Project kick-off: twin-spindle drilling and reaming unit

We build automatic machines for makers of small brass fittings. We need our own unit that turns plain blanks into bushes inside those machines, and that our service fitters can keep running. We will make 12 a year. It is a mid-priced product: cost matters, but a stopped line costs the customer more.

**Work.** Blanks are brass, 7 f8 across, 8 mm high and lightly oiled. Each gets a through hole, drilled 2.9 mm and reamed 3 H7, within 0.1 mm of the blank's centre. We want ten bushes a minute. Allow 25 mm of tool travel, 150 N of thrust on each tool and at least 100 N to hold the blank. A broken drill must be found before the reamer meets an undrilled blank.

**Fit.** The unit bolts to the machine's table with M8 threads. Our feeder delivers upright blanks in one row, 295 mm above the table; its rail needs two M4 threads 37 mm apart and two 4 mm pin holes. The chip extractor has a 19 mm hose, and a chip tray lies below. The room is 650 mm wide, 550 mm deep and 950 mm high. Two people lift the unit in, so it may weigh 45 kg at most.

**Supplies.** 220 V through the machine's inverters, 1,650 W in all; 24 V with a field bus; air at 0.6 MPa. The machine has an interlocked guard.

**Service and safety.** Tools are changed with the unit in place. Each tool line can be shifted at least 1 mm either way in both horizontal directions. At a stop, or when current or air pressure is lost, the tools must leave the work and stay up.

**Making.** We are a small machining shop with three-axis mills and lathes. There is no budget for moulds or casting patterns, and one fitter assembles each unit.

**Design reasoning**

**What a 7 mm bush asks for**

1. **Load cases.** Both tools can cut at once, so the frame sees 150 N twice. Ten bushes a minute leave 6 s a cycle, so the two heads work together on different blanks.

**Moving blanks past two tools**

2. **A straight track, not a dial.** A dial needs an indexer and an accurate nest at every place. In a 300 mm track the blanks push each other along and only the working places need accuracy. The price is a row that is never an exact number of pitches long: at 6.98 mm a blank, the 37 pitches from the advanced finger to the reamer fall 0.74 mm short, and at the smallest f8 size, 6.965 mm, 1.3 mm.

3. **Vees take up that error.** Under each spindle a 60 degree vee pushes the blank against the channel's rear wall and draws it forward into place. A 16 mm cylinder gives 0.6 x 201 = 121 N.

4. **Indexing.** A small finger takes hold of one blank, and a 10 mm cylinder moves it 7 mm. That cylinder gives 47 N less 5 N of return spring, against at most 10 N of row drag. A fork guides the finger and keeps the push off its cylinder's rods. A sprung pin brakes the last bush. A three-vee comb holds the row while the finger returns; it stops 0.3 mm short of the blanks, so that only the clamps place them.

**Two heads side by side**

5. **The tools stand 30 pitches apart, 210 mm.** The first head's micrometer reaches 108 mm to the right of its tool, and the next head's upright begins at 114 mm. With 29 pitches it would begin at 107 mm and they would collide.

6. **Closing the thrust loop.** The heads stand on a plate carried by two 20 mm rear posts, 100 mm behind the tools. Alone, each post would take on average about 15 N m over its free 100 mm: 15,000 x 100 / (205,000 x 7,854) = 0.9 mrad, or 0.09 mm of lift at the tool. Two tie arms therefore join the track's beam straight to the head plate, and a steel angle locks the foot of each head.

7. **Aluminium plates.** The 400 x 105 x 12 head plate, with its holes, weighs 1.2 kg in 6061 and would weigh 3.6 kg in steel. The same change throughout would break the 45 kg limit. Steel is kept mainly for wear and for slender pieces.

**Putting a tool on centre**

8. **Sprung cross stages.** Shimming each head would be cheaper but slow to repeat in service. Each head has two stages on 12 mm rails, pushed by springs against micrometers with 0.02 mm divisions. Travel is 1.5 mm either way. A spring set 7 mm short at 1.4 N/mm gives 10 N; three act on one stage and two on the other. Screws lock both stages for work.

**Feeding without a lunge**

9. **Air, not servo screws.** The depth is fixed for each job, so a stop sleeve on the piston's tail rod is enough, and two servo axes would add drives and programming. The 32 mm through-rod cylinder gives 0.6 x π/4 x (32² - 12²) = 415 N against 150 N.

10. **A hydraulic regulator meters the cut.** Air alone would let the drill jump as it breaks through. The first 12 mm are rapid and bring the tip to 1.3 mm above the blank; the last 13 mm are metered. Before the drill bites, the regulator carries the cylinder's push and about 52 N of weight, 467 N in all, so it is ordered for 500 N. That leaves only 33 N, so the moving parts must be weighed and the air kept below 0.64 MPa. It stands 82 mm behind the cylinder's axis and about 110 mm behind the moving mass, so it puts 415 x 0.082 + 52 x 0.11 = 40 N m on the feed blocks. Over their 70 mm spacing and two rails that is about 285 N each, small for a 12 mm block.

11. **Bought spindles.** Balanced bearings and a collet taper are not work for this shop. Each spindle is an 800 W, 18,000 rpm, air-cooled unit with an ER11 collet, rated 0.42 N m. At 5 mm/s the drill needs about 800 x 0.017 x 2.9² / 8 = 14 N mm, so power is ample. The reamer runs slower from its own inverter.

**Chips, broken drills and tool changes**

12. **Chip paths.** From the drill onward the blanks ride on two ledges beside a 4 x 1.5 mm groove for burrs. The extractor draws the drill's chips off the covers through a hood. What falls through at the drill, and at an air jet over the comb, goes down closed 12 mm shafts to the tray. The reamer's few chips would drop through the beam onto the riser plate, so a tube of 12 mm bore, pressed into that plate, leads them on to a hole in the lower plate.

13. **A probe between the tools.** A 2.5 mm pin dips 6.7 mm into each drilled hole. If it cannot, its cylinder switch never reports the end of stroke.

14. **Tool slots.** With the blanks cleared, a tool is let down through a 4 x 12 mm slot in the channel floor until it leaves the collet, then tilted out.

**Supplies and stopping**

15. **Valves.** One terminal with ten valve places and sixteen inputs sits behind the track, so tubes stay short. It takes the 24 V, the field bus and the 0.6 MPa air. Each spindle's screened 9 mm cable hangs in a loop to a socket in the head plate. Feed tubes and sensor leads pass through split glands.

16. **Stop sequence.** The relay cuts the coils first. Springs in the feed valves send the heads up, 25 mm at 100 mm/s in 0.25 s, while the clamps hold and the spindles turn. After 0.5 s spindle torque and air go off, and check valves in the lifting lines keep the heads up. The tools coast on, so the machine's guard gets a lock that a spring keeps shut, and a standstill relay on both spindles' supply releases it only when they are at rest. Trapped air can leak, so before hands go under a head, a forked prop is laid round its piston's tail rod, under the stop sleeve. It is 23 mm high in a gap of 25 mm: the head can sink 2 mm at most, and the stroke can be set down to 23 mm. Both props are kept on the lower plate's front edge. A pressure switch at 0.55 MPa starts the same sequence.

**Making twelve a year**

- Most plates, the beam, slides, brackets and props: 6061, milled and anodised; the chip tube is turned. 1 mm grooves set the rails and the slides' blocks square.
- Jaws, comb and finger: C45, milled, with only the vees hardened.
- Channel bar: 42CrMo4, milled as sold, because a quench would bow it by more than the blanks' play.
- Posts: C45, turned, ground and hard chromed.
- Cover strips: S235, laser cut. Chute and flange: 304 sheet, laser cut and welded together.
- Main joints: one round dowel and one diamond pin, since two round pins would jam on the scatter between separately reamed holes.
- Bought: cylinders, guides, micrometers, regulators, spindles, valves and sensors.

**Assembly and service**

1. Join posts, post clamps and lower plate; add props, riser with its chip tube, valve terminal, track support and beam.
2. Fit channel, drag pin, covers, chute, transfer, clamps, comb and probe.
3. Lower the head plate with its tie arms; screw the arms to the beam, then the plate to the rear posts.
4. Build each head on the bench, set it on its pins, screw it down and add the foot angle.
5. Lay tubes and cables, centre the tools, lock the stages, then set depth and speeds.

Once its tool is out, which would otherwise catch the front guard by 1 mm, a spindle comes off forward with its seat, and the pins bring it back.

**Check against the brief**

- 3 H7 hole: to be tested.
- Centring within 0.1 mm: to be tested. Blank size gives 0.011 mm, a micrometer division 0.02 mm, and I estimate 0.016 mm of sideways give under thrust; spindle runout comes on top.
- Ten a minute: to be tested. At 5 mm/s, cutting and return take 3.0 s and indexing 1.2 s, which leaves 1.8 s for valves and switches.
- Tool travel 25 mm: met, with a cylinder stroke of 25 mm.
- Thrust 150 N: the cylinder gives 415 N. Frame stiffness and the spindle's axial rating are to be tested.
- Holding 100 N: not yet shown. At 0.6 MPa the cylinder gives 121 N before friction. With the pressure switch at 0.45 MPa it could fall to 90 N. The switch therefore trips at 0.55 MPa, for 0.55 x 201 = 111 N, though smaller dips then stop the line. Friction may take only 11 N of that, so the grip must be measured at this pressure; if it falls short, the clamps need a larger bore.
- Broken drill found: provided for, to be tested. The probe has only 0.2 mm of room a side, so its bridge must be lined up with care.
- Chips to the tray: provided for at the drill, at the comb and under the reamer, missed for those that the air nozzle blows forward off the raised reamer. A lift-off screen must catch them and lead them down too. Its shape has to be worked out, because the spindle's nose comes down to 339 mm behind it and the clamp lies in the straight way to the tray. Until then these chips must be wiped off.
- M8 feet, feeder threads and pin holes, 19 mm hose: met, with M4 threads 2 x 18.5 = 37 mm apart and two 4 mm holes. The channel floor is at 294.7 mm, and its lead-in accepts blanks at 295 mm.
- Room: met, at 579 x 480 x 835 mm.
- Mass 45 kg: estimated at 36 kg, to be weighed.
- Power 1,650 W: to be tested. The ratings add up to 2 x 800 + 24 x 1.5 = 1,636 W, but 800 W is shaft power, before the motor's losses. The light cuts should draw far less. Each inverter is therefore set to cap its draw at 700 W, for 2 x 700 + 36 = 1,436 W, which slows the run-up.
- Tool shift 1 mm: met, with 1.5 mm either way in both directions. The shift brings a tool onto the blank's centre, which lies over the middle of the 4 mm slot in the channel floor. Even 0.1 mm off that centre, a lowered reamer keeps (4 - 3) / 2 - 0.1 = 0.4 mm to the slot's edge.
- Tool change in place: provided for, to be tried.
- Tools up at a stop: to be tested with current and with air cut. First a buffer must be chosen that delays the air dump when the 24 V fails, and an air store sized that lifts both heads when the supply line bursts; neither is specified yet.
- Shop limits: met for milling and turning, with no moulds or patterns; laser cutting, bending, welding, hardening, grinding and coatings must be bought in. Whether one fitter can set the heads alone must be tried on the first unit. Some guide grooves have only 0.04 mm of play and will need fitting by hand.
- Mid-range price: not costed.

The screen is not in the model that follows. It must be in before the release, because a need of the brief hangs on it. The guard lock holds up the release too: it must first be tried on the machine with both tools coasting down, because hands are at risk without it. The buffer and the air store hold up the release as well, since without them a tool may stay in the work when current or air is lost.

design.py (build123d, millimetres) builds the pieces and their assembly, and ends with product, the parts list, where each made piece names the folder of its shop programs. Its other words: bodies: what moves as one, the first standing still; joins: how the copies of a body hold; joints: a tree, each at 0 in the pose drawn; followers: pushed along until they touch; springs: their two ends; cables: drawn only; order: each copy with the way it comes from, and how far; show: about six seconds of the product at work; stands: false if it is held, hung or bolted down; mounted: what a wall, door or bench holds; part_of: the larger machine; yearly: how many are made in a year; spec: the ratings, loads, sizes and flows of such a product; drives: what moves each axis; tools: tool points with their payload. Part 1 of 5:

FILE: design.py
"""Twin-spindle automatic drilling and reaming unit.

x runs along the track, y to the rear and z up from the table; the tools stand on y = 0.
Places in a head or a clamp unit are given from its station on the track.
"""

import math
from dataclasses import dataclass
from functools import cache

from build123d import *


UP, DOWN = Vector(0, 0, 1), Vector(0, 0, -1)
RIGHT, LEFT = Vector(1, 0, 0), Vector(-1, 0, 0)
REAR, FRONT = Vector(0, 1, 0), Vector(0, -1, 0)
ON_BASE = (Align.CENTER, Align.CENTER, Align.MIN)
UNDER_TOP = (Align.CENTER, Align.CENTER, Align.MAX)
ON_FRONT_EDGE = (Align.CENTER, Align.MIN, Align.MIN)
ON_REAR_EDGE = (Align.CENTER, Align.MAX, Align.MIN)
ON_FRONT_FACE = (Align.CENTER, Align.MIN, Align.CENTER)
ON_REAR_FACE = (Align.CENTER, Align.MAX, Align.CENTER)
ON_CORNER = (Align.MIN, Align.MIN, Align.MIN)

# ---- Shop standards
COARSE = {3: 0.5, 4: 0.7, 5: 0.8, 6: 1, 8: 1.25}  # ISO 261
CLEARANCE = {3: 3.4, 4: 4.5, 5: 5.5, 6: 6.6, 8: 9}  # ISO 273 medium
COUNTERBORE = {3: 6, 4: 7.5, 5: 9.5, 6: 11, 8: 14}
CAP_HEAD = {3: (5.5, 2.5), 4: (7, 3), 5: (8.5, 4), 6: (10, 5), 8: (13, 6)}  # ISO 4762: head, key
THIN_NUT = {6: (10, 3), 8: (13, 4), 10: (16, 5), 16: (22, 6), 20: (30, 10)}  # across flats, height: ISO 4035; M16 is an ISO 6432 nose nut
FINE = {8: 1, 10: 1.25, 12: 1.5, 14: 0.75, 16: 1.5, 18: 1.5, 20: 1.5, 25: 1.5}
G18_D, G18_PITCH = 9.73, 0.907  # ISO 228 G1/8 port
DRILL_POINT = 0.3  # height of a 118 degree point for each mm of diameter
LEAD_IN, RING_CHAMFER = 0.4, 0.3
CORNER_R = 5  # inside corners that an end mill leaves
SMALL_R = 2.5
SLIP = 0.04  # play of a located piece, taken off the male part
RUN = 0.1  # play inside bought units
SET_SCREW_D, SET_SCREW_L = 4, 8  # ISO 4026
PRESS = 0.02  # interference of a press fit
DIAMOND_HEAD = {4: 3.98, 5: 4.97}  # a diamond pin's head, by its shank
DIAMOND_LAND, DIAMOND_FLANK = 1.2, 30  # the head bears on two lands, and its flanks fall away at this angle
GROOVE, GROOVE_FLOAT = 1, 0.5  # grooves locate the rails and their blocks; a slide's second row of blocks has this much play

# ---- Work and stations
PITCH, BLANK_UNDERSIZE, BLANK_H = 7, 0.02, 8  # brass blanks, turned to 7 f8 and lightly oiled
BLANK_D = PITCH - BLANK_UNDERSIZE  # they push each other along; none is a pitch thick, so each vee has room to draw its blank forward
DRILL_D, REAMER_D = 2.9, 3
DRILL_X = -80
REAM_X = DRILL_X + 30 * PITCH
ENTRY_X = DRILL_X - 8 * PITCH
LOCATOR_X = DRILL_X + 7 * PITCH
GAUGE_X = DRILL_X + 16 * PITCH
HEADS = (DRILL_X, REAM_X)
RAW_ROW, DRILLED_ROW, REAMED_ROW = range(-10, 0), range(0, 30), range(30, 32)  # pitches from the drill

# ---- Frame
PLATE, THIN_PLATE = 12, 10
POST_D, POST_CHAMFER, FRONT_POST_L, REAR_POST_L = 20, 0.5, 210, 310
POST_THREAD, FOOT_THREAD_DEPTH = 8, 20  # the feet are bolted to the machine's table
FRONT_POST_X, FRONT_POST_Y = 100, -75
REAR_POST_XS, REAR_POST_Y = (-130, 100), 100  # the right one stands behind a front post
LOWER_L, LOWER_W = 320, 170
LOWER_AT = Vector(0, -90, FRONT_POST_L)
LOWER_TOP = LOWER_AT.Z + PLATE
RISER_L, RISER_W = 300, 95
RISER_AT = Vector(0, -60, LOWER_TOP)
RISER_TOP = LOWER_TOP + THIN_PLATE
RISER_POCKET_L, RISER_POCKET_DEPTH = 242, 2
HEAD_PLATE_L, HEAD_PLATE_W = 400, 105
HEAD_PLATE_AT = Vector(-15, 80, REAR_POST_L)
HEAD_PLATE_TOP = HEAD_PLATE_AT.Z + PLATE
DRAIN_D, DRAIN_XS = 32, (-195, 5)
GLAND_D, GLAND_HEX, GLAND_H, HOSE_X, HOSE_Y = 25, 29, 20, -8, 166  # a gland behind each head grips its tubes and leads
GLAND_TUBE_Y, GLAND_LEAD_X = 5.5, 8
FINE_TUBE_D, TUBE_D, FEED_TUBE_D, SENSOR_LEAD_D, SPINDLE_CABLE_D = 3, 4, 6, 2.5, 9
EARTH_LUG_T, EARTH_LUG_H = 0.8, 9  # the anodising is masked under the earth lug
FRAME_EARTH_AT = Vector(-20, 172, REAR_POST_L)
SOCKET_D, SOCKET_X, SOCKET_Y = 16, 40, 168  # spindle supply
# Split clamps tie the lower plate to the rear posts
POST_CLAMP_W, POST_CLAMP_H, POST_CLAMP_FRONT, POST_CLAMP_REAR, POST_CLAMP_SLIT = 32, 18, 42, 23, 5
POST_CLAMP_AT = Vector(0, REAR_POST_Y, LOWER_AT.Z - POST_CLAMP_H)

# ---- Track
TRACK_W, TRACK_L, TRACK_X = 50, 300, -3
TRACK_FRONT, TRACK_END = -TRACK_W / 2, TRACK_X + TRACK_L / 2
SUPPORT_AT = Vector(0, 0, RISER_TOP - RISER_POCKET_DEPTH)
SUPPORT_L, SUPPORT_FOOT_L, SUPPORT_H = 180, 230, 49
RECESS_X0, RECESS_X1, RECESS_DEPTH, RECESS_Z = -73, 68, 10, 250
TUBE_WINDOWS, WINDOW_Z, WINDOW_H = ((-48, 15), (-10.5, 25), (44, 16)), 263, 20  # middle and width
CHIP_D, CHIP_XS = 12, (DRILL_X, LOCATOR_X)  # chips fall down closed shafts to the machine's tray under the lower plate
CHIP_TUBE_D, CHIP_TUBE_PLAY = 15, 0.2  # beside the track's support, a tube leads the reamer's chips from the beam to the lower plate
BEAM_H, TROUGH_W, TROUGH_DEPTH = 30, 24, 18
BEAM_AT = Vector(TRACK_X, 0, SUPPORT_AT.Z + SUPPORT_H)
BEAM_TOP = BEAM_AT.Z + BEAM_H
BEAM_SCREW_Z = BEAM_AT.Z + 6
CHANNEL_BAR_H, CHANNEL_W, BLANK_HEADROOM, TOOL_CLEAR_D = 12, 7.2, 0.3, 4
BURR_DEPTH = 1.5  # from the drill on, the blanks ride on two ledges, and burrs and chips pass in the groove between
TOOL_SLOT_L = 12  # with the blanks pushed aside, a tool is let down through this slot until it leaves its collet, then tilted and lifted out
MOUTH_L, MOUTH_ANGLE = 3, 15  # lead-in of the floor, the walls and the covers at the entry
MOUTH_FLARE = MOUTH_L * math.tan(math.radians(MOUTH_ANGLE))
FEEDER_SCREW_D, FEEDER_PIN_D, FEEDER_Y, FEEDER_Z = 4, 4, 18.5, 293.5  # the feeder's rail is screwed and dowelled to the beam's end
CHANNEL_AT = Vector(TRACK_X, 0, BEAM_TOP - TROUGH_DEPTH)
CHANNEL_TOP = CHANNEL_AT.Z + CHANNEL_BAR_H
BLANK_Z = CHANNEL_TOP - BLANK_HEADROOM - BLANK_H
COVER_W, COVER_T, COVER_Y = 9.8, 3.04, 7  # they hold the blanks down
STRIP_SCREW_XS = (-146, -112, -48, 5, 60, 110)
GUARD_SCREW_XS = (-149, *STRIP_SCREW_XS[1:])
GUARD_W, GUARD_H, EXIT_GUARD_L, EXIT_GUARD_H = 10, 8, 12, 12
GUARD_Y = (TROUGH_W + GUARD_W) / 2
GUARD_TOP = BEAM_TOP + GUARD_H
FRONT_GUARD_AT = Vector(TRACK_X - EXIT_GUARD_L / 2, -GUARD_Y, BEAM_TOP)
REAR_GUARD_AT = Vector(TRACK_X, GUARD_Y, BEAM_TOP)
EXIT_GUARD_AT = Vector(TRACK_END - EXIT_GUARD_L / 2, TRACK_FRONT, BEAM_TOP)
STRUT_W, STRUT_T = 20, 15
STRUT_AT = Vector(-83, TRACK_FRONT, SUPPORT_AT.Z + THIN_PLATE)
CHUTE_L, CHUTE_T, CHUTE_R, CHUTE_SLOPE = 219, 1.52, 1.6, 20
CHUTE_W, CHUTE_H = 24, 24  # as wide as high for the brake's punch
FLANGE_T, FLANGE_H, FLANGE_GATE_W, FLANGE_SILL_DROP = 3.04, 33, 12, 1.2  # the chute is TIG welded to it
FLANGE_AT = Vector(TRACK_END, 0, BEAM_TOP - FLANGE_H)
CHUTE_FOOT = Vector(TRACK_END + FLANGE_T, 0, 280)
EYE_W, EYE_FRONT, EYE_ARM_H, EYE_H, EMITTER_D, RECEIVER_D = 16, 8, 10, 17, 6, 4  # light barrier at the entry
EYE_AT = Vector(ENTRY_X, 0, GUARD_TOP)
NOZZLE_HOLDER_W, NOZZLE_HOLDER_T, NOZZLE_D, NOZZLE_L, NOZZLE_THREAD, NOZZLE_Z = 16, 6, 20, 8, 8, 327.5  # it blows the raised reamer clean
NOZZLE_HOLDER_H = 43
NOZZLE_HOLDER_AT = Vector(REAM_X, TRACK_W / 2, 292)
RECEIVER_L = BLANK_Z - BLANK_HEADROOM - BEAM_AT.Z  # its face lies just under the floor, where the blanks sweep it
# The machine's extractor draws the drill's chips off the covers, under the rear guard and through a hood
HOOD_W, HOOD_T, HOOD_H, HOOD_WALL, HOOD_ROOF, HOOD_R = 34, 20, 30, 8, 2, 3.5
HOOD_AT = Vector(DRILL_X, TRACK_W / 2, 285)
HOOD_LIP = HOOD_AT.Y - GUARD_Y - GUARD_W / 2
HOOD_SILL, THROAT_W, THROAT_BELOW, THROAT_ABOVE = 3, 20, 5, 4  # the throat reaches so far below and above the beam's top
BARB_THREAD, BARB_HEX, BARB_HEX_L, BARB_D, BARB_L, BARB_BORE = 18, 22, 5, 19, 27, 14
BARB_AT = HOOD_AT + Vector(0, HOOD_T, 12)
# A sprung pin in the rear wall brakes the last bush, so that the row stays closed up and stops with the finger
DRAG_PIN_D, DRAG_PIN_L, DRAG_HEAD_D, DRAG_HEAD_L, DRAG_TRAVEL, DRAG_SCREW_D, DRAG_SCREW_L = 5, 8, 6, 4, 0.45, 5, 5
DRAG_SPRING_D, DRAG_SPRING_WIRE, DRAG_SPRING_COILS, DRAG_SPRING_FITTED, DRAG_SPRING_FREE = 4, 0.5, 6, 8.5, 12
DRAG_AT = Vector(REAM_X + PITCH, BLANK_D / 2 + DRAG_PIN_L, BLANK_Z + BLANK_H / 2)  # the back of its head
# Tie arms join the beam to the head plate, so that the tools' thrust does not bend the posts
ARM_XS, ARM_W, ARM_L, ARM_H, ARM_FLANGE_W = (-109, 70), 20, 125, 36, 16
ARM_AT = Vector(0, TRACK_W / 2, HEAD_PLATE_AT.Z - ARM_H)

# ---- Jaws: a 60 degree vee centres the blank against the channel's rear wall
BLADE_W, BLADE_T, BLADE_PLAY = 7.2, 4.5, 0.5
BLADE_Z = CHANNEL_TOP - BLADE_PLAY - BLADE_T
VEE_ANGLE, VEE_MOUTH = 60, 6.6
VEE_ROOT = BLANK_D / 2 / math.sin(math.radians(VEE_ANGLE / 2))
COMB_VEES, COMB_GAP, FINGER_GAP = 3, 0.3, 0.05  # the comb is set by its rod nut to stop short of the blanks, so that only the clamps place them
RIB_L = 20  # two ribs under each jaw straddle its block
NOTCH_PLAY = 1.2
CLAMP_TRAVEL, FINGER_TRAVEL, LOCATOR_TRAVEL, GAUGE_TRAVEL, PROBE_TRAVEL = 5, 5, 15, 10, 20
JAW_NOTCHES = [  # middle and width
    (ENTRY_X + PITCH / 2, BLADE_W + PITCH),
    (DRILL_X, BLADE_W),
    (LOCATOR_X, BLADE_W + (COMB_VEES - 1) * PITCH),
    (GAUGE_X, BLADE_W),
    (REAM_X, BLADE_W),
]


@dataclass(frozen=True)
class Guide:
    """Catalogue sizes of a miniature profile rail and its block."""

    rail_w: float
    rail_h: float
    pitch: float
    rail_sink: float
    block_w: float
    block_l: float
    height: float
    gap: float
    across: float
    step: float
    thread: float


MGN9C = Guide(9, 6.5, 20, 3.5, 20, 28.9, 10, 2, 15, 10, 3)
MGN12C = Guide(12, 8, 25, 4.5, 27, 34.7, 13, 3, 20, 15, 3.5)
MGN12H = Guide(12, 8, 25, 4.5, 27, 45.4, 13, 3, 20, 20, 3.5)
BLOCK_HOLE_DEPTH, BLOCK_THREAD_SPARE = 3.5, 0.3
CLAMP_RAIL_L, UNIT_RAIL_L, SIDE_RAIL_L, CROSS_RAIL_L, FEED_RAIL_L = 35, 55, 105, 120, 225

# ---- Clamp units, one under each spindle
END_PLATE_W, END_PLATE_H, END_PLATE_CHAMFER, END_PLATE_BORE, END_PLATE_AXIS = 30, 39, 5, 16, 24.5
END_SCREW_X = 10
CLAMP_BASE_L, CLAMP_HEEL_L = 75, 13
CLAMP_BASE_AT = Vector(0, TRACK_FRONT - CLAMP_BASE_L, 283)
CLAMP_BASE_TOP = CLAMP_BASE_AT.Z + THIN_PLATE
CLAMP_AXIS_Z = CLAMP_BASE_AT.Z + END_PLATE_AXIS
CLAMP_CYLINDER_W, CLAMP_CYLINDER_L, CLAMP_CYLINDER_H, CLAMP_BORE, CLAMP_ROD_D, CLAMP_STROKE = 28, 30, 25, 16, 8, 10
CLAMP_PORTS, CLAMP_PORT_HOLE = (8, 22), 11  # under the cylinder, from its rear end
CLAMP_SHIM = 0.5  # shim rings, chosen in tenths, bring the rod level with the jaw
CLAMP_RAIL_Y, CLAMP_BLOCK_Y = -50.5, -52.5
CLAMP_JAW_W, CLAMP_JAW_L, CLAMP_JAW_H, CLAMP_JAW_NECK, CLAMP_JAW_NECK_H = 24, 36, 10, 11, 6
CLAMP_JAW_AT = Vector(0, -67, CLAMP_BASE_TOP - GROOVE + MGN9C.height)

# ---- Transfer unit
SHELF_L, SHELF_W = 108, 45
SHELF_AT = Vector(DRILL_X - END_PLATE_W / 2 - SHELF_L, TRACK_FRONT - SHELF_W, BEAM_SCREW_Z - THIN_PLATE / 2)
SHELF_TOP = SHELF_AT.Z + THIN_PLATE
TRANSFER_Y, TRANSFER_RAIL_X = -50, -123
CARRIAGE_W, CARRIAGE_L, CARRIAGE_H, CARRIAGE_FLOOR = 39, 32, 9, 5.5
CARRIAGE_AT = Vector(ENTRY_X, SHELF_AT.Y, SHELF_TOP - GROOVE + MGN9C.height)  # set on the pusher's thread so that the finger enters without moving the row
FORK_W, FORK_L, FORK_PLAY = BLADE_W + 10, 25, 0.08  # a fork on the carriage guides the finger and takes the push off its cylinder's rods
PUSHER_D, PUSHER_L, PUSHER_BORE, PUSHER_ROD_D, PUSHER_STUD = 14, 21, 10, 5, 8
PUSHER_PORT = Vector(11.5, 0, 5)  # on a boss at its rear, for a speed control
PUSHER_POST_T, PUSHER_POST_W, PUSHER_POST_H, PUSHER_FOOT_L, PUSHER_FOOT_H = 3, 22, 21, 12, 6
NOSE_FLOAT = 0.5  # the pusher and gauge cylinders are lined up in their holes before their nuts are tightened
PUSHER_STUD_L = PUSHER_POST_T + THIN_NUT[PUSHER_STUD][1]
PUSHER_AT = Vector(-180, TRANSFER_Y, CARRIAGE_AT.Z + CARRIAGE_H / 2)
PUSHER_POST_AT = Vector(PUSHER_AT.X - PUSHER_POST_T, TRANSFER_Y, SHELF_TOP)
FINGER_CYLINDER_W, FINGER_CYLINDER_L, FINGER_CYLINDER_H, FINGER_BORE = 24, 28, 15, 10
FINGER_CYLINDER_AT = CARRIAGE_AT + UP * CARRIAGE_FLOOR
FINGER_PLATE_T, FINGER_W, FINGER_T, FINGER_H, FINGER_STEM_H = 5, 18, 5, 20, 7
FINGER_AT = Vector(ENTRY_X, -36, BLADE_Z)
FINGER_NIPPLE_Y, FINGER_NIPPLE_Z = 16, 9
FINGER_COVER_D, FINGER_PLUG_D = 13, 8

# ---- Locator unit
UNIT_BASE_Z, LIP_L = 274, 10  # the lips reach under the beam
UNIT_BASE_TOP = UNIT_BASE_Z + THIN_PLATE
STAND_W, STAND_H, STAND_BORE, STAND_SCREW_X = 45, 102, 28, 13
STAND_AT = Vector(LOCATOR_X, -155, LOWER_TOP)
STAND_FOOT_AT = STAND_AT + REAR * PLATE
LOCATOR_BASE_W = 30
LOCATOR_BASE_AT = Vector(LOCATOR_X, STAND_FOOT_AT.Y, UNIT_BASE_Z)
LOCATOR_AXIS = Vector(LOCATOR_X, STAND_AT.Y, 301)
COMPACT_W, COMPACT_L, COMPACT_BOLTS, COMPACT_BORE, COMPACT_COVER_D = 45, 49.5, 34, 32, 33
COMPACT_BOSS_W, COMPACT_BOSS_H, COMPACT_GROOVE, COMPACT_PORTS = 6, 16, 2.5, ((-42, -4.5), (-9, 4.5))
LOCATOR_RAIL_Y, LOCATOR_BLOCK_Y = -55.5, -64
COMB_W, COMB_TAIL_W, COMB_L, COMB_TAIL_L, COMB_H = 46, 24, 58, 14, 21
COMB_AT = Vector(LOCATOR_X, -100, UNIT_BASE_TOP - GROOVE + MGN9C.height)
BLOWER_W, BLOWER_FOOT_W, BLOWER_FOOT_L, BLOWER_L, BLOWER_H, BLOWER_ARM_H, BLOWER_JET_D = 8, 22, 10, 41, 12, 8, 1.5
BLOWER_AT = Vector(LOCATOR_X, -52, COMB_AT.Z + COMB_H)

# ---- Gauge unit and bridge
BRIDGE_W, BRIDGE_POST_W, BRIDGE_POST_T, BRIDGE_POST_H = 48, 10, 15, 79
BRIDGE_POST_X = (BRIDGE_W - BRIDGE_POST_W) / 2
BRIDGE_POST_AT = Vector(GAUGE_X + BRIDGE_POST_X, TRACK_FRONT, UNIT_BASE_TOP)
BRIDGE_PLATE_H = 66
BRIDGE_PLATE_AT = Vector(GAUGE_X, TRACK_FRONT, 330)
GAUGE_BASE_AT = Vector(GAUGE_X, -110, UNIT_BASE_Z)
GAUGE_PLATE_W, GAUGE_PLATE_H = 40, 40
GAUGE_AXIS = Vector(GAUGE_X, GAUGE_BASE_AT.Y - THIN_PLATE, 299.5)
GAUGE_NOSE_D, GAUGE_CAP_D, GAUGE_CAP_L, GAUGE_BARREL_D, GAUGE_BARREL_L, GAUGE_BORE, GAUGE_ROD_D = 16, 22, 20, 19, 36, 16, 6
GAUGE_STROKE, GAUGE_TAIL_L, GAUGE_NOSE_L = 15, 125, 16
GAUGE_PORTS = (-66, -14)  # under its caps
GAUGE_RAIL_Y, GAUGE_BLOCK_Y = -54.5, -58
GAUGE_JAW_W, GAUGE_JAW_L, GAUGE_JAW_H = 24, 42, 15
GAUGE_JAW_AT = Vector(GAUGE_X, -78, UNIT_BASE_TOP - GROOVE + MGN9C.height)
TWIN_W, TWIN_T, TWIN_L, TWIN_BORE, TWIN_ROD_D, TWIN_ROD_X, TWIN_PLATE_T, TWIN_GAP = 42, 17, 66, 10, 6, 9, 6, 2
TWIN_AT = Vector(GAUGE_X, 0, 346)
TWIN_CHANNEL_W, TWIN_CHANNEL_DEPTH = 7, 4
BRIDGE_PLATE_T = TWIN_AT.Y - TWIN_T / 2 - TRACK_FRONT
TWIN_PORTS = (8, 50)  # in its back
PROBE_D, PROBE_TIP_L, PROBE_COLLAR_D, PROBE_COLLAR_L, PROBE_THREAD, PROBE_THREAD_L, PROBE_RELIEF = 2.5, 13, 6, 9, 4, 5.5, 1.5
PROBE_TOMMY_D, PROBE_TOMMY_Z = 2, -3.5  # it is tightened with a pin
PROBE_AT = TWIN_AT + DOWN * (TWIN_GAP + TWIN_PLATE_T)

# ---- Centring stages of a head
STAGE_Z, STAGE_H, CENTRING = 481, 300, 1.5
STAGE_BOTTOM, STAGE_TOP = STAGE_Z - STAGE_H / 2, STAGE_Z + STAGE_H / 2
STAGE_GAP = MGN12C.height - 2 * GROOVE
UPRIGHT_AT = Vector(-96, HEAD_PLATE_AT.Y, HEAD_PLATE_TOP)
UPRIGHT_X, UPRIGHT_FACE = UPRIGHT_AT.X + THIN_PLATE / 2, UPRIGHT_AT.X + THIN_PLATE
GUSSET_W, GUSSET_H, GUSSET_TIP = 39, 200, 2
GUSSET_AT = Vector(UPRIGHT_AT.X, 152, HEAD_PLATE_TOP)
SIDE_RAIL_ZS, SIDE_BLOCK_YS = (STAGE_Z - 80, STAGE_Z + 80), (127, 163)
BACK_PLATE_W = 130
BACK_PLATE_AT = Vector(0, 102, STAGE_Z)
BACK_PLATE_REAR = BACK_PLATE_AT.Y + PLATE
SIDE_SLIDE_W, SIDE_NOTCH_H = 80, 64
SIDE_SLIDE_AT = Vector(UPRIGHT_FACE + STAGE_GAP + THIN_PLATE / 2, BACK_PLATE_AT.Y, STAGE_Z)
SIDE_SLIDE_FACE = SIDE_SLIDE_AT.X + THIN_PLATE / 2
CORNER_W, CORNER_L, CORNER_H, CORNER_ZS = 30, 32, 18, (STAGE_Z - 115, STAGE_Z + 115)
CORNER_AT = Vector(SIDE_SLIDE_FACE + CORNER_W / 2, BACK_PLATE_REAR, CORNER_ZS[0])
CROSS_RAIL_ZS, CROSS_BLOCK_X = (STAGE_Z - 90, STAGE_Z + 90), 18
CROSS_SLIDE_W = 80
CROSS_SLIDE_AT = Vector(0, BACK_PLATE_AT.Y - STAGE_GAP - PLATE, STAGE_BOTTOM)
CROSS_SLIDE_Y, CROSS_SLIDE_REAR = CROSS_SLIDE_AT.Y + PLATE / 2, CROSS_SLIDE_AT.Y + PLATE
WAY_SLOT_W, WAY_SLOT_H, WAY_SLOT_Z = 24, 112, 486  # for the striker and the spindle's cable
SPRING_D, SPRING_WIRE, SPRING_COILS, SPRING_FITTED, SPRING_FREE, SPRING_POCKET = 6, 0.8, 18, 32, 39, 6.5
CROSS_SPRING_ZS, SIDE_SPRING_ZS = (STAGE_Z - 22, STAGE_Z, STAGE_Z + 22), (STAGE_Z - 11, STAGE_Z + 11)
SPRING_SEAT_W, SPRING_SEAT_L, SPRING_SEAT_H, SPRING_BLOCK_L = 31, 35, 100, 27
SPRING_SEAT_AT = Vector(UPRIGHT_AT.X, UPRIGHT_AT.Y - SPRING_SEAT_L, STAGE_Z)
SPRING_BLOCK_AT = SIDE_SLIDE_AT + FRONT * SPRING_BLOCK_L
CROSS_SPRING_X, SIDE_SPRING_Y = SIDE_SLIDE_FACE - 4, SPRING_SEAT_AT.Y + 4  # the floors of their pockets
SEAT_T, SEAT_L, SEAT_ABOVE, SEAT_BELOW, SEAT_SCREW_ZS, SEAT_SPARE_Z = 11, 30, 15, 37, (10, -31), -11
SEAT_AXIS, STEM_D, STEM_REACH = BACK_PLATE_AT.Y - CROSS_SLIDE_Y, 9.5, 9
MIC_SPINDLE_D, MIC_SLEEVE_D, MIC_SLEEVE_L, THIMBLE_D, THIMBLE_FROM, THIMBLE_L, MIC_PITCH, MIC_TICKS = 5, 10, 30, 13, 27, 32, 0.5, 25
CROSS_SEAT = Location(Vector(CROSS_SLIDE_W / 2 + STEM_REACH, CROSS_SLIDE_Y, STAGE_Z))
SIDE_ANVIL_Y = UPRIGHT_AT.Y + HEAD_PLATE_W - SEAT_T - STEM_REACH
SIDE_SEAT = Location(Vector(UPRIGHT_FACE + SEAT_AXIS, SIDE_ANVIL_Y + STEM_REACH, STAGE_Z), (0, 0, 90))
SIDE_LOCK_W, SIDE_LOCK_L, LOCK_SINK, LOCK_SLOT_W, LOCK_HEAD_SLOT_W = 32, 66, 4.5, CLEARANCE[4], 8
SIDE_LOCK_AT, SIDE_LOCK_Y = Vector((UPRIGHT_X + SIDE_SLIDE_AT.X) / 2, 148, STAGE_TOP), 22
CROSS_LOCK_W, CROSS_LOCK_SHIFTS = 60, (0, 12)
CROSS_LOCK_SCREW_XS = (-22, 12)  # a key passes the flow controls with either shift
CROSS_LOCK_AT = Vector(0, CROSS_SLIDE_AT.Y, STAGE_TOP)
FOOT_LOCK_X, FOOT_LOCK_Z, FOOT_LOCK_HOLE, FOOT_WASHER_D, FOOT_WASHER_T, FOOT_SPACER_D = 20, 340, 8.5, 18, 2, 14
# An angle locks the foot of each back plate to the head plate, so that the thrust does not bend the upright
ANGLE_W, ANGLE_L, ANGLE_H = 16, 42, 48
ANGLE_AT = Vector(32, BACK_PLATE_REAR, HEAD_PLATE_TOP)

# ---- Feed
FEED, RAPID = 25, 12
FEED_RAIL_X, FEED_RAIL_Z, FEED_BLOCK_ZS = 32, 501, (445, 515)
FEED_SLIDE_W, FEED_SLIDE_H = 100, 150
SPINDLE_SEAT_T, SPINDLE_SEAT_H = 16, 148  # it passes under the rod lug
FEED_SLIDE_REAR = CROSS_SLIDE_AT.Y + 2 * GROOVE - MGN12H.height
FEED_SLIDE_AT = Vector(0, FEED_SLIDE_REAR - PLATE, 470)
FEED_SLIDE_TOP = FEED_SLIDE_AT.Z + FEED_SLIDE_H / 2
SPINDLE_SEAT_AT = FEED_SLIDE_AT + FRONT * SPINDLE_SEAT_T
SEAT_BOLT_X, SEAT_BOLT_Z = 42.5, 45
LUG_W, LUG_L, LUG_H = 54, 27, 25
LUG_AT = Vector(0, FEED_SLIDE_REAR, FEED_SLIDE_TOP)
CYLINDER_PLATE_L = 76
CYLINDER_PLATE_AT = Vector(0, CROSS_SLIDE_REAR, STAGE_TOP - THIN_PLATE)
CYLINDER_AT = Vector(0, 50, STAGE_TOP)
# Tie-rod cylinder, 32 bore, with adjustable stroke
CAP_W, CAP_H, CAP_BOLTS, CAP_BOSS_D, CAP_BOSS_H, CAP_SPIGOT, CAP_PORT_Z, CAP_THREAD_DEPTH = 45, 28, 33, 28, 15, 6, 18, 13
CYLINDER_L, BORE_D, BARREL_D, TIE_ROD_D, TIE_ROD_THREAD_L, ROD_D, ROD_THREAD = 118, 32, 36, 5, 10, 12, 10
ROD_SHOULDER, ROD_END, TAIL_SHOULDER, TAIL_END = -18, -40, 160, 204
ADJUSTER_D, ADJUSTER_L, ADJUSTER_HEX, ADJUSTER_HEX_L, BUMPER_L = 24, 36, 21, 11, 4
ADJUSTER_Z = CYLINDER_L + CAP_BOSS_H + FEED
# A forked prop, laid round the tail rod under the stroke adjuster, holds a raised head; both are kept on the lower plate's front edge
PROP_W, PROP_L, PROP_H, PROP_FORK, PROP_SCREW_Z = 26, 38, FEED - 2, 13, 8
PROP_AT = Vector(70, LOWER_AT.Y, LOWER_AT.Z + PLATE / 2 - PROP_SCREW_Z)
REED_Z, REED_D, REED_L = 48, 5, 42
JOINT_D, JOINT_CASE_L, JOINT_HEX, JOINT_HEX_L, JOINT_NECK_D, JOINT_L, JOINT_STUD_L, JOINT_SOCKET_L = 26, 20, 17, 9, 14, 35, 11, 15
CONTROL_D, CONTROL_L, CONTROL_OUTLET = 12, 26, 13  # flow controls on the rear of the caps
# The striker meets a hydraulic speed regulator behind the head
STRIKER_W, STRIKER_H, STRIKER_L = 14, 24, 74
STRIKER_AT = Vector(0, FEED_SLIDE_REAR, 475)
REGULATOR_D, REGULATOR_L, REGULATOR_ROD_D, REGULATOR_REACH, REGULATOR_STROKE = 20, 90, 6, 23, 15
REGULATOR_AT = Vector(0, 132, STRIKER_AT.Z - STRIKER_H / 2 - RAPID - REGULATOR_REACH)
BRACKET_W, BRACKET_L, BRACKET_H = 46, 34, 14
BRACKET_AT = Vector(0, BACK_PLATE_REAR, 409)
SWITCH_BRACKET_T, SWITCH_BRACKET_L, SWITCH_BRACKET_H, SWITCH_D, SWITCH_L = 10, 24, 32, 8, 30
SWITCH_BRACKET_AT = Vector(22, BACK_PLATE_REAR, 484)
SWITCH_AT = Vector(STRIKER_W / 2 + CENTRING + 0.3, 128, SWITCH_BRACKET_AT.Z)

# ---- Spindle: a square air-cooled motor spindle, bought whole, balanced and run in; its cowl is the terminal box
BODY_W, BODY_L, MOTOR_HOUSING_H, END_HOUSING_H = 70, 80, 90, 55
MOTOR_HOUSING_AT = Vector(0, 0, 406)
END_HOUSING_AT = MOTOR_HOUSING_AT + UP * MOTOR_HOUSING_H
COWL_L, COWL_H = 48, 30
COWL_AT = END_HOUSING_AT + Vector(0, 12, END_HOUSING_H)
NOSE_D, NOSE_L, SHAFT_D, NUT_FACE_Z, TOOL_TIP_Z = 50, 42, 20, 332.5, 316
NOSE_AT = MOTOR_HOUSING_AT + DOWN * NOSE_L
BEARING_D, BEARING_L, NOSE_LIP = 32, 18, 6
HOUSING_THREAD_L = 11
# A fan on the shaft draws air in at the sides of the end housing and drives it down eight ducts outside the stator
DUCTS = ((12, 18.5, 31), (9, 29, 21))  # diameter, x and y
FAN_D, FAN_H, FAN_Z, FAN_EYE, FAN_VANES, FAN_WALL = 56, 9, 12, 38, 8, 2
INLETS, INLET_PITCH, INLET_W, INLET_H, INLET_Y, INLET_Z = 6, 9, 6, 21, -8, 37
ENTRY_THREAD, ENTRY_THREAD_L, ENTRY_HEX, ENTRY_GLAND_H, CABLE_HOLE = 16, 8, 20, 24, 25  # the cable's gland; its plug passes the holes behind it
CABLE_ENTRY_AT = Vector(0, BODY_L / 2, 528)
# Its cores rise to three terminals and an earth stud through a room of their own, shut off from the cooling air
CORES, CORE_D, WIRE_ROOM_W, WIRE_ROOM_L, COWL_WALL = 4, 2, 30, 10, 2
CONNECTOR_T, CONNECTOR_H, CONNECTOR_PITCH, EARTH_STUD_D = 10, 12, 8, 5
CONNECTOR_AT = COWL_AT + Vector(0, 12, COWL_H - COWL_WALL - CONNECTOR_H)
# ER11 collet seat to DIN 6499: 11 mm gauge, 8 degrees, M14 x 0.75
ER_GAUGE, ER_ANGLE, ER_THREAD, ER_BORE, ER_BORE_DEPTH, ER_THREAD_L, ER_NUT_D, ER_NUT_L, ER_STANDOFF = 11, 8, 14, 7.5, 45, 9.5, 19, 13, 4
ER_TAPER_L = (ER_GAUGE - ER_BORE) / 2 / math.tan(math.radians(ER_ANGLE))
SHAFT_AT = Vector(0, 0, NUT_FACE_Z + ER_STANDOFF)
SHAFT_FLATS, SHAFT_FLATS_Z, SHAFT_FLATS_L, RELIEF_W = 17, 14, 9, 2  # a spanner holds the shaft by its sides
DRILL_L, REAMER_L, FLUTE_L = 46, 61, 15  # lengths to DIN 6539 and DIN 212

# ---- Valve terminal behind the track's support
VALVES, VALVE_PITCH, VALVE_W, VALVE_L, VALVE_H = 10, 15, 14, 36, 32
TERMINAL_L, TERMINAL_W, TERMINAL_H, OUTLET_YS, OUTLET_H = 168, 34, 22, (8, 22), 4
TERMINAL_AT = Vector(4.5, 44, LOWER_TOP)
INPUT_PLACES, INPUT_YS, INPUT_H = 8, (50, 63), 40
FITTING_L, FITTING_THREAD, FITTING_HEX, ELBOW_RISE, LONG_ELBOW_RISE, ELBOW_REACH = 12, 5, 8, 7.5, 19, 11
SPEED_CONTROL_RISE, SPEED_CONTROL_REACH, SPEED_CONTROL_L = 8.5, 16, 24
# A two-point magnetic switch is clamped in a slot of each small cylinder and reports both ends of its stroke
SENSOR_W, SENSOR_H, SENSOR_L, SENSOR_LEAD_X, SENSOR_SLOT, SENSOR_RAIL_W = 2.8, 4, 20, 8, 1.5, 5


@dataclass
class Way:
    """A rail with its blocks: the middle of its foot, the way it runs and faces, and the blocks' distances from there."""

    guide: Guide
    length: float
    at: Vector
    run: Vector
    faces: Vector
    blocks: tuple

    def place(self, offset=0):
        return Location(Plane(self.at + self.run * offset, x_dir=self.run, z_dir=self.faces))

    def rail_spots(self):
        return [self.at + self.run * s for s in rail_holes(self.guide, self.length)]

    def block_spots(self):
        g, side = self.guide, self.faces.cross(self.run)
        return [self.at + self.faces * g.height + self.run * (b + i * g.step / 2) + side * (k * g.across / 2) for b in self.blocks for i in (-1, 1) for k in (-1, 1)]


def rail_holes(guide, length):
    count = int((length - 10) // guide.pitch) + 1
    return [(i - (count - 1) / 2) * guide.pitch for i in range(count)]


SIDE_RAIL_Y = UPRIGHT_AT.Y + SIDE_RAIL_L / 2
SIDE_WAYS = [Way(MGN12C, SIDE_RAIL_L, Vector(UPRIGHT_FACE - GROOVE, SIDE_RAIL_Y, z), REAR, RIGHT, tuple(y - SIDE_RAIL_Y for y in SIDE_BLOCK_YS)) for z in SIDE_RAIL_ZS]
CROSS_WAYS = [Way(MGN12C, CROSS_RAIL_L, Vector(0, BACK_PLATE_AT.Y + GROOVE, z), RIGHT, FRONT, (-CROSS_BLOCK_X, CROSS_BLOCK_X)) for z in CROSS_RAIL_ZS]
FEED_WAYS = [Way(MGN12H, FEED_RAIL_L, Vector(s * FEED_RAIL_X, CROSS_SLIDE_AT.Y + GROOVE, FEED_RAIL_Z), UP, FRONT, tuple(z - FEED_RAIL_Z for z in FEED_BLOCK_ZS)) for s in (-1, 1)]
CLAMP_WAY = Way(MGN9C, CLAMP_RAIL_L, Vector(0, CLAMP_RAIL_Y, CLAMP_BASE_TOP - GROOVE), REAR, UP, (CLAMP_BLOCK_Y - CLAMP_RAIL_Y,))
TRANSFER_WAY = Way(MGN9C, UNIT_RAIL_L, Vector(TRANSFER_RAIL_X, TRANSFER_Y, SHELF_TOP - GROOVE), RIGHT, UP, (ENTRY_X - TRANSFER_RAIL_X,))
LOCATOR_WAY = Way(MGN9C, UNIT_RAIL_L, Vector(LOCATOR_X, LOCATOR_RAIL_Y, UNIT_BASE_TOP - GROOVE), REAR, UP, (LOCATOR_BLOCK_Y - LOCATOR_RAIL_Y,))
GAUGE_WAY = Way(MGN9C, UNIT_RAIL_L, Vector(GAUGE_X, GAUGE_RAIL_Y, UNIT_BASE_TOP - GROOVE), REAR, UP, (GAUGE_BLOCK_Y - GAUGE_RAIL_Y,))
UNIT_WAYS = [TRANSFER_WAY, LOCATOR_WAY, GAUGE_WAY]

# ---- Screwed and dowelled joints
# Screws are of class 12.9. All threads but those of the settings, the head props and the earth lug are set with medium-strength threadlocker.
FASTENERS = []


@dataclass(eq=False)
class Screws:
    """Cap screws of one joint. spots: where their threads begin; way: from there toward the heads; through: what they clamp; sink: the counterbore."""

    d: int
    length: float
    way: Vector
    through: float
    sink: float
    spots: list
    stations: tuple = (0,)

    def __post_init__(self):
        self.name = f"Screw M{self.d}x{self.length}"
        self.engaged = self.length - self.through + self.sink
        self.lift = self.through - self.sink
        FASTENERS.append(self)


@dataclass(eq=False)
class Dowels:
    """Dowel pins that stand half in each piece of a joint. relief: the line along which a diamond pin's head leaves room."""

    d: int
    length: float
    way: Vector
    spots: list
    stations: tuple = (0,)
    relief: Vector = None

    def __post_init__(self):
        self.name = f"{'Dowel' if self.relief is None else 'Diamond pin'} {self.d}x{self.length}"
        self.lift = -self.length / 2
        FASTENERS.append(self)


class PinPair(Dowels):
    """A round dowel places a piece; a diamond pin, pressed in with its lands square to the line between the two, keeps it from turning. way: toward the piece that slips on."""

    def __post_init__(self):
        first, second = self.spots
        self.pins = [Dowels(self.d, self.length, self.way, [spot], self.stations, relief) for spot, relief in ((first, None), (second, second - first))]


def grid(xs, ys, zs):
    """Every point with these coordinates; each is a number or several."""
    xs, ys, zs = ([v] if isinstance(v, (int, float)) else v for v in (xs, ys, zs))
    return [Vector(x, y, z) for x in xs for y in ys for z in zs]


def either(half, middle=0):
    return (middle - half, middle + half)


def rail_screws(ways, stations=(0,)):
    g = ways[0].guide
    return Screws(3, 8, ways[0].faces, g.rail_h, g.rail_sink, [p for w in ways for p in w.rail_spots()], stations)


def block_screws(ways, length, through, stations=(0,)):
    """They go in one diameter, or as far as the block's thread allows."""
    engaged = min(3, ways[0].guide.thread - BLOCK_THREAD_SPARE)
    return Screws(3, length, ways[0].faces, through, through - length + engaged, [p for w in ways for p in w.block_spots()], stations)


def seat_spots(seat):
    return [(seat * Pos(SEAT_T / 2, SEAT_AXIS, z)).position for z in SEAT_SCREW_ZS]


FRONT_POST_SCREWS = Screws(POST_THREAD, 20, UP, PLATE, 8, grid(either(FRONT_POST_X), FRONT_POST_Y, FRONT_POST_L))
REAR_POST_SCREWS = Screws(POST_THREAD, 20, UP, PLATE, 8, grid(REAR_POST_XS, REAR_POST_Y, REAR_POST_L))
FRAME_EARTH_SCREWS = Screws(5, 12, DOWN, EARTH_LUG_T, 0, [FRAME_EARTH_AT])
POST_CLAMP_SCREWS = Screws(6, 20, DOWN, POST_CLAMP_H, 8, grid(either(8), 69, LOWER_AT.Z), REAR_POST_XS)
PINCH_SCREWS = Screws(5, 25, RIGHT, (POST_CLAMP_W + POST_CLAMP_SLIT) / 2, 5.5, grid(-POST_CLAMP_SLIT / 2, REAR_POST_Y + 16, POST_CLAMP_AT.Z + POST_CLAMP_H / 2), REAR_POST_XS)
RISER_SCREWS = Screws(4, 16, UP, THIN_PLATE, 4.5, grid(either(136), (-45, 20), LOWER_TOP))
PROP_SCREWS = Screws(4, 30, FRONT, PROP_H, 0, grid(either(PROP_AT.X), LOWER_AT.Y, LOWER_AT.Z + PLATE / 2))
RISER_DOWELS = PinPair(5, 12, UP, grid(either(60), 0, LOWER_TOP))
SUPPORT_SCREWS = Screws(5, 12, UP, THIN_PLATE, 5.5, grid(either(103), either(13), SUPPORT_AT.Z))
STRUT_SCREWS = Screws(5, 20, FRONT, STRUT_T, 5.5, grid(STRUT_AT.X, TRACK_FRONT, (247, 264)))
TERMINAL_SCREWS = Screws(4, 30, UP, TERMINAL_H, 0, grid(either(TERMINAL_L / 2 - 5, TERMINAL_AT.X), TERMINAL_AT.Y + TERMINAL_W / 2, LOWER_TOP))
BEAM_SCREWS = Screws(5, 16, UP, BEAM_H - TROUGH_DEPTH, 5.5, grid((-60, 20, 80), 0, BEAM_AT.Z))
BEAM_DOWELS = PinPair(5, 12, UP, grid((8, 68), 0, BEAM_AT.Z))
COVER_SCREWS = Screws(3, 20, UP, CHANNEL_BAR_H + COVER_T, 0, grid(STRIP_SCREW_XS, either(COVER_Y), CHANNEL_AT.Z))
FRONT_GUARD_SCREWS = Screws(3, 10, UP, GUARD_H, 3.5, grid(GUARD_SCREW_XS, -GUARD_Y, BEAM_TOP))
REAR_GUARD_SCREWS = Screws(3, 10, UP, GUARD_H, 3.5, grid(GUARD_SCREW_XS, GUARD_Y, BEAM_TOP))
EXIT_GUARD_SCREWS = Screws(3, 16, UP, EXIT_GUARD_H, 3.5, grid(EXIT_GUARD_AT.X, -16, BEAM_TOP))
EYE_SCREWS = Screws(3, 20, UP, EYE_H, 3.5, grid(either(4, ENTRY_X), GUARD_Y, GUARD_TOP))
NOZZLE_SCREWS = Screws(3, 12, REAR, NOZZLE_HOLDER_T, 0, grid(REAM_X, TRACK_W / 2, (296, 304)))
CHUTE_SCREWS = Screws(3, 10, RIGHT, FLANGE_T, 0, grid(TRACK_END, either(20.5), (293, 304)))
HOOD_SCREWS = Screws(3, 25, REAR, HOOD_T, 0, grid(either(14, DRILL_X), HOOD_AT.Y, 304))
ARM_FLANGE_SCREWS = Screws(6, 20, REAR, THIN_PLATE, 0, grid(-(ARM_W + ARM_FLANGE_W) / 2, ARM_AT.Y, (285.5, 302.5)), ARM_XS)
ARM_SCREWS = Screws(6, 45, DOWN, ARM_H, 0, grid(0, (90, 140), HEAD_PLATE_AT.Z), ARM_XS)

CLAMP_BASE_SCREWS = Screws(4, 50, REAR, TRACK_W, 7, grid(either(END_SCREW_X), TRACK_FRONT, BEAM_SCREW_Z), HEADS)
CLAMP_DOWELS = PinPair(4, 10, FRONT, grid(either(4), TRACK_FRONT, BEAM_SCREW_Z), HEADS)
CLAMP_PLATE_SCREWS = Screws(4, 12, FRONT, THIN_PLATE, 4.5, grid(either(END_SCREW_X), CLAMP_BASE_AT.Y, CLAMP_BASE_AT.Z + THIN_PLATE / 2), HEADS)
CLAMP_CYLINDER_SCREWS = Screws(3, 25, UP, CLAMP_CYLINDER_H + CLAMP_SHIM, 6, grid(either(10.5), CLAMP_BASE_AT.Y + 20, CLAMP_BASE_TOP), HEADS)
CLAMP_RAIL_SCREWS = rail_screws([CLAMP_WAY], HEADS)
CLAMP_JAW_SCREWS = block_screws([CLAMP_WAY], 8, CLAMP_JAW_H, HEADS)

SHELF_SCREWS = Screws(4, 45, FRONT, SHELF_W, 7, grid((-149, -129, -109), TRACK_FRONT, BEAM_SCREW_Z))
SHELF_PLATE_SCREWS = Screws(4, 12, LEFT, THIN_PLATE, 4.5, grid(SHELF_AT.X, either(END_SCREW_X, TRANSFER_Y), BEAM_SCREW_Z))
PUSHER_POST_SCREWS = Screws(3, 12, DOWN, THIN_PLATE, 3.5, grid(PUSHER_POST_AT.X + 8, either(7.5, TRANSFER_Y), SHELF_TOP))
TRANSFER_RAIL_SCREWS = rail_screws([TRANSFER_WAY])
CARRIAGE_SCREWS = block_screws([TRANSFER_WAY], 5, CARRIAGE_FLOOR)
FINGER_CYLINDER_SCREWS = Screws(3, 16, UP, FINGER_CYLINDER_H, 3.5, grid(either(8.5, ENTRY_X), CARRIAGE_AT.Y + 5, FINGER_CYLINDER_AT.Z))
FINGER_SCREWS = Screws(3, 6, REAR, FINGER_T, 3, grid(either(4.5, ENTRY_X), FINGER_AT.Y, FINGER_CYLINDER_AT.Z + FINGER_CYLINDER_H / 2))

LIP_T, LIP_SCREW_Y = BEAM_AT.Z - UNIT_BASE_Z, TRACK_FRONT + LIP_L / 2
LOCATOR_LIP_SCREWS = Screws(4, 12, DOWN, LIP_T, 0, grid(either(END_SCREW_X, LOCATOR_X), LIP_SCREW_Y, BEAM_AT.Z))
LIP_DOWELS = Dowels(4, 10, UP, grid((LOCATOR_X, GAUGE_X), LIP_SCREW_Y, BEAM_AT.Z))
STAND_FOOT_SCREWS = Screws(5, 12, UP, THIN_PLATE, 5.5, grid(either(STAND_SCREW_X, LOCATOR_X), -75, LOWER_TOP))
STAND_SCREWS = Screws(4, 16, FRONT, PLATE, 4.5, grid((LOCATOR_X, *either(STAND_SCREW_X, LOCATOR_X)), STAND_FOOT_AT.Y, LOWER_TOP + THIN_PLATE / 2))
STAND_TIE_SCREWS = Screws(4, 16, FRONT, PLATE, 4.5, grid(either(6, LOCATOR_X), STAND_FOOT_AT.Y, UNIT_BASE_Z + THIN_PLATE / 2))
COMPACT_SCREWS = Screws(5, 50, FRONT, COMPACT_L, 8, grid(either(COMPACT_BOLTS / 2, LOCATOR_X), STAND_AT.Y, either(COMPACT_BOLTS / 2, LOCATOR_AXIS.Z)))
LOCATOR_RAIL_SCREWS = rail_screws([LOCATOR_WAY])
COMB_SCREWS = block_screws([LOCATOR_WAY], 16, COMB_H)

BLOWER_SCREWS = Screws(3, 16, UP, BLOWER_H, 0, grid(either(7.5, LOCATOR_X), BLOWER_AT.Y + BLOWER_FOOT_L / 2, BLOWER_AT.Z))

GAUGE_LIP_SCREWS = Screws(4, 12, DOWN, LIP_T, 0, grid(either(END_SCREW_X, GAUGE_X), LIP_SCREW_Y, BEAM_AT.Z))
GAUGE_PLATE_SCREWS = Screws(4, 12, FRONT, THIN_PLATE, 4.5, grid(either(END_SCREW_X, GAUGE_X), GAUGE_BASE_AT.Y, UNIT_BASE_Z + THIN_PLATE / 2))
GAUGE_RAIL_SCREWS = rail_screws([GAUGE_WAY])
GAUGE_JAW_SCREWS = block_screws([GAUGE_WAY], 10, GAUGE_JAW_H)
BRIDGE_FOOT_SCREWS = Screws(4, 16, DOWN, THIN_PLATE, 4.5, grid(either(BRIDGE_POST_X, GAUGE_X), TRACK_FRONT - BRIDGE_POST_T / 2, UNIT_BASE_TOP))
BRIDGE_SCREWS = Screws(4, 20, FRONT, BRIDGE_POST_T, 4.5, grid(either(BRIDGE_POST_X, GAUGE_X), TRACK_FRONT, (336, 357)))
TWIN_SCREWS = Screws(3, 20, REAR, TWIN_T, 4, grid(either(17, GAUGE_X), -TWIN_T / 2, (366, 388)))

UPRIGHT_SCREWS = Screws(5, 20, DOWN, PLATE, 5.5, grid(UPRIGHT_X, (90, 132, 175), HEAD_PLATE_TOP), HEADS)
UPRIGHT_DOWELS = PinPair(4, 16, UP, grid(UPRIGHT_X, (104, 162), HEAD_PLATE_TOP), HEADS)
GUSSET_FOOT_SCREWS = Screws(5, 20, DOWN, PLATE, 5.5, grid(GUSSET_AT.X - 26, GUSSET_AT.Y, HEAD_PLATE_TOP), HEADS)
GUSSET_SCREWS = Screws(5, 12, RIGHT, THIN_PLATE, 5.5, grid(GUSSET_AT.X, GUSSET_AT.Y, (352, 424)), HEADS)
SIDE_RAIL_SCREWS = rail_screws(SIDE_WAYS, HEADS)
SIDE_BLOCK_SCREWS = block_screws(SIDE_WAYS, 8, THIN_PLATE - GROOVE, HEADS)
BUTT_SCREWS = Screws(4, 16, LEFT, THIN_PLATE, 4.5, grid(SIDE_SLIDE_FACE, BACK_PLATE_AT.Y + PLATE / 2, (STAGE_Z - 135, STAGE_Z, STAGE_Z + 135)), HEADS)
CORNER_FRONT_SCREWS = Screws(5, 16, FRONT, PLATE, 5.5, grid(-45, BACK_PLATE_REAR, CORNER_ZS), HEADS)
CORNER_SIDE_SCREWS = Screws(5, 30, RIGHT, CORNER_W, 8, grid(SIDE_SLIDE_FACE, BACK_PLATE_REAR + 24, CORNER_ZS), HEADS)
SPRING_SEAT_SCREWS = Screws(4, 35, FRONT, SPRING_SEAT_L, 8, grid(UPRIGHT_X, UPRIGHT_AT.Y, (STAGE_Z - 40, STAGE_Z, STAGE_Z + 40)), HEADS)
SPRING_BLOCK_SCREWS = Screws(4, 30, FRONT, SPRING_BLOCK_L, 5, grid(SIDE_SLIDE_AT.X, SIDE_SLIDE_AT.Y, either(40, STAGE_Z)), HEADS)
CROSS_SEAT_SCREWS = Screws(4, 35, FRONT, SEAT_L, 4, seat_spots(CROSS_SEAT), HEADS)
SIDE_SEAT_SCREWS = Screws(4, 35, RIGHT, SEAT_L, 4, seat_spots(SIDE_SEAT), HEADS)
SIDE_LOCK_FIXINGS = Screws(4, 12, UP, THIN_PLATE, LOCK_SINK, grid(UPRIGHT_X, either(SIDE_LOCK_Y, SIDE_LOCK_AT.Y), STAGE_TOP), HEADS)
SIDE_LOCK_SCREWS = Screws(4, 12, UP, THIN_PLATE, LOCK_SINK, grid(SIDE_SLIDE_AT.X, either(SIDE_LOCK_Y, SIDE_LOCK_AT.Y), STAGE_TOP), HEADS)
CROSS_LOCK_XS = tuple(x + shift for x, shift in zip(HEADS, CROSS_LOCK_SHIFTS))
CROSS_LOCK_FIXINGS = Screws(4, 12, UP, THIN_PLATE, LOCK_SINK, grid(CROSS_LOCK_SCREW_XS, BACK_PLATE_AT.Y + PLATE / 2, STAGE_TOP), CROSS_LOCK_XS)
CROSS_LOCK_SCREWS = Screws(4, 12, UP, THIN_PLATE, LOCK_SINK, grid(CROSS_LOCK_SCREW_XS, CROSS_SLIDE_Y, STAGE_TOP), CROSS_LOCK_XS)
FOOT_LOCK_SCREWS = Screws(5, 35, FRONT, STAGE_GAP + PLATE + FOOT_WASHER_T, 0, grid(either(FOOT_LOCK_X), BACK_PLATE_AT.Y, FOOT_LOCK_Z), (REAM_X,))
ANGLE_FIXINGS = Screws(5, 20, REAR, PLATE, 0, grid(ANGLE_AT.X, BACK_PLATE_REAR, (348, 362)), HEADS)
ANGLE_LOCK_SCREWS = Screws(4, 20, UP, THIN_PLATE, 0, grid(ANGLE_AT.X, (137, 148), HEAD_PLATE_TOP), HEADS)
CROSS_RAIL_SCREWS = rail_screws(CROSS_WAYS, HEADS)
CROSS_BLOCK_SCREWS = block_screws(CROSS_WAYS, 8, PLATE - GROOVE, HEADS)
FEED_RAIL_SCREWS = rail_screws(FEED_WAYS, HEADS)
FEED_BLOCK_SCREWS = block_screws(FEED_WAYS, 10, PLATE - GROOVE, HEADS)
STRIKER_SCREWS = Screws(5, 16, FRONT, PLATE, 5.5, grid(0, FEED_SLIDE_REAR, either(6, STRIKER_AT.Z)), HEADS)
LUG_SCREWS = Screws(5, 25, UP, LUG_H, 8, grid(either(19), FEED_SLIDE_REAR - PLATE / 2, FEED_SLIDE_TOP), HEADS)
SEAT_BOLTS = Screws(6, 20, FRONT, SPINDLE_SEAT_T, 6, grid(either(SEAT_BOLT_X), FEED_SLIDE_AT.Y, either(SEAT_BOLT_Z, FEED_SLIDE_AT.Z)), HEADS)
SEAT_DOWELS = PinPair(5, 12, FRONT, grid(either(SEAT_BOLT_X), FEED_SLIDE_AT.Y, FEED_SLIDE_AT.Z + 10), HEADS)
BRACKET_SCREWS = Screws(5, 35, REAR, BRACKET_L, 8, grid(either(16), BACK_PLATE_REAR, BRACKET_AT.Z), HEADS)
SWITCH_BRACKET_SCREWS = Screws(3, 25, REAR, SWITCH_BRACKET_L, 6, grid(SWITCH_BRACKET_AT.X, BACK_PLATE_REAR, either(10, SWITCH_BRACKET_AT.Z)), HEADS)
CYLINDER_PLATE_SCREWS = Screws(5, 12, UP, THIN_PLATE, 5.5, grid(either(33), CROSS_SLIDE_Y, CYLINDER_PLATE_AT.Z), HEADS)
CYLINDER_SCREWS = Screws(6, 16, DOWN, THIN_PLATE, 4, grid(either(CAP_BOLTS / 2), either(CAP_BOLTS / 2, CYLINDER_AT.Y), STAGE_TOP), HEADS)
HOUSING_BOLTS = Screws(6, 16, REAR, SPINDLE_SEAT_T, 9, grid(either(29), BODY_L / 2, (420, 478)), HEADS)
HOUSING_DOWELS = PinPair(5, 12, FRONT, grid(0, BODY_L / 2, (420, 478)), HEADS)

# ---- Hole features; each is also entered in the hole table of the piece that is being built
HOLE_TABLE = []


@dataclass
class Bore:
    """kind: drill (pointed), flat, tap, ream or bore; way points out of the mouth; before: the piece as it was without this hole."""

    kind: str
    d: float
    mouth: Vector
    way: Vector
    depth: float
    through: bool
    pitch: float
    before: Part

    @property
    def pilot(self):
        """Diameter and depth of the drilled hole."""
        if self.kind == "tap":
            return round(self.d - self.pitch + 0.01, 1), self.depth + math.ceil(4 * self.pitch) / 2 + 0.5
        return (round(self.d - 0.2, 1), self.depth + 0.6) if self.kind == "ream" else (self.d, self.depth)


def holes(p, kind, d, mouths, way, depth, through=False, pitch=None):
    bores = [Bore(kind, d, Vector(m), way, depth, through, pitch or COARSE.get(d), p.part) for m in mouths]
    HOLE_TABLE.extend(bores)
    r, (pilot_d, pilot_depth) = d / 2, bores[0].pilot
    outline = [(0, 0), (r + LEAD_IN, 0), (r, -LEAD_IN)] if kind in ("ream", "bore") else [(0, 0), (r, 0)]
    outline.append((r, -depth))
    if through or kind in ("flat", "bore"):
        outline.append((0, -depth))
    else:
        outline += [(pilot_d / 2, -depth), (pilot_d / 2, -pilot_depth)] * (kind != "drill") + [(0, -pilot_depth - DRILL_POINT * pilot_d)]
    with BuildPart(mode=Mode.PRIVATE) as cutter:
        revolve(half_section(outline), Axis.Z)
    with Locations(*[Plane(b.mouth, z_dir=way) for b in bores]):
        add(cutter.part, mode=Mode.SUBTRACT)


def within(p, spots, origin):
    """Those spots of a joint that lie on this piece, in its own coordinates."""
    box = p.part.bounding_box()
    return [s - origin for s in spots if all(lo - 0.01 <= v <= hi + 0.01 for lo, v, hi in zip(box.min, s - origin, box.max))]
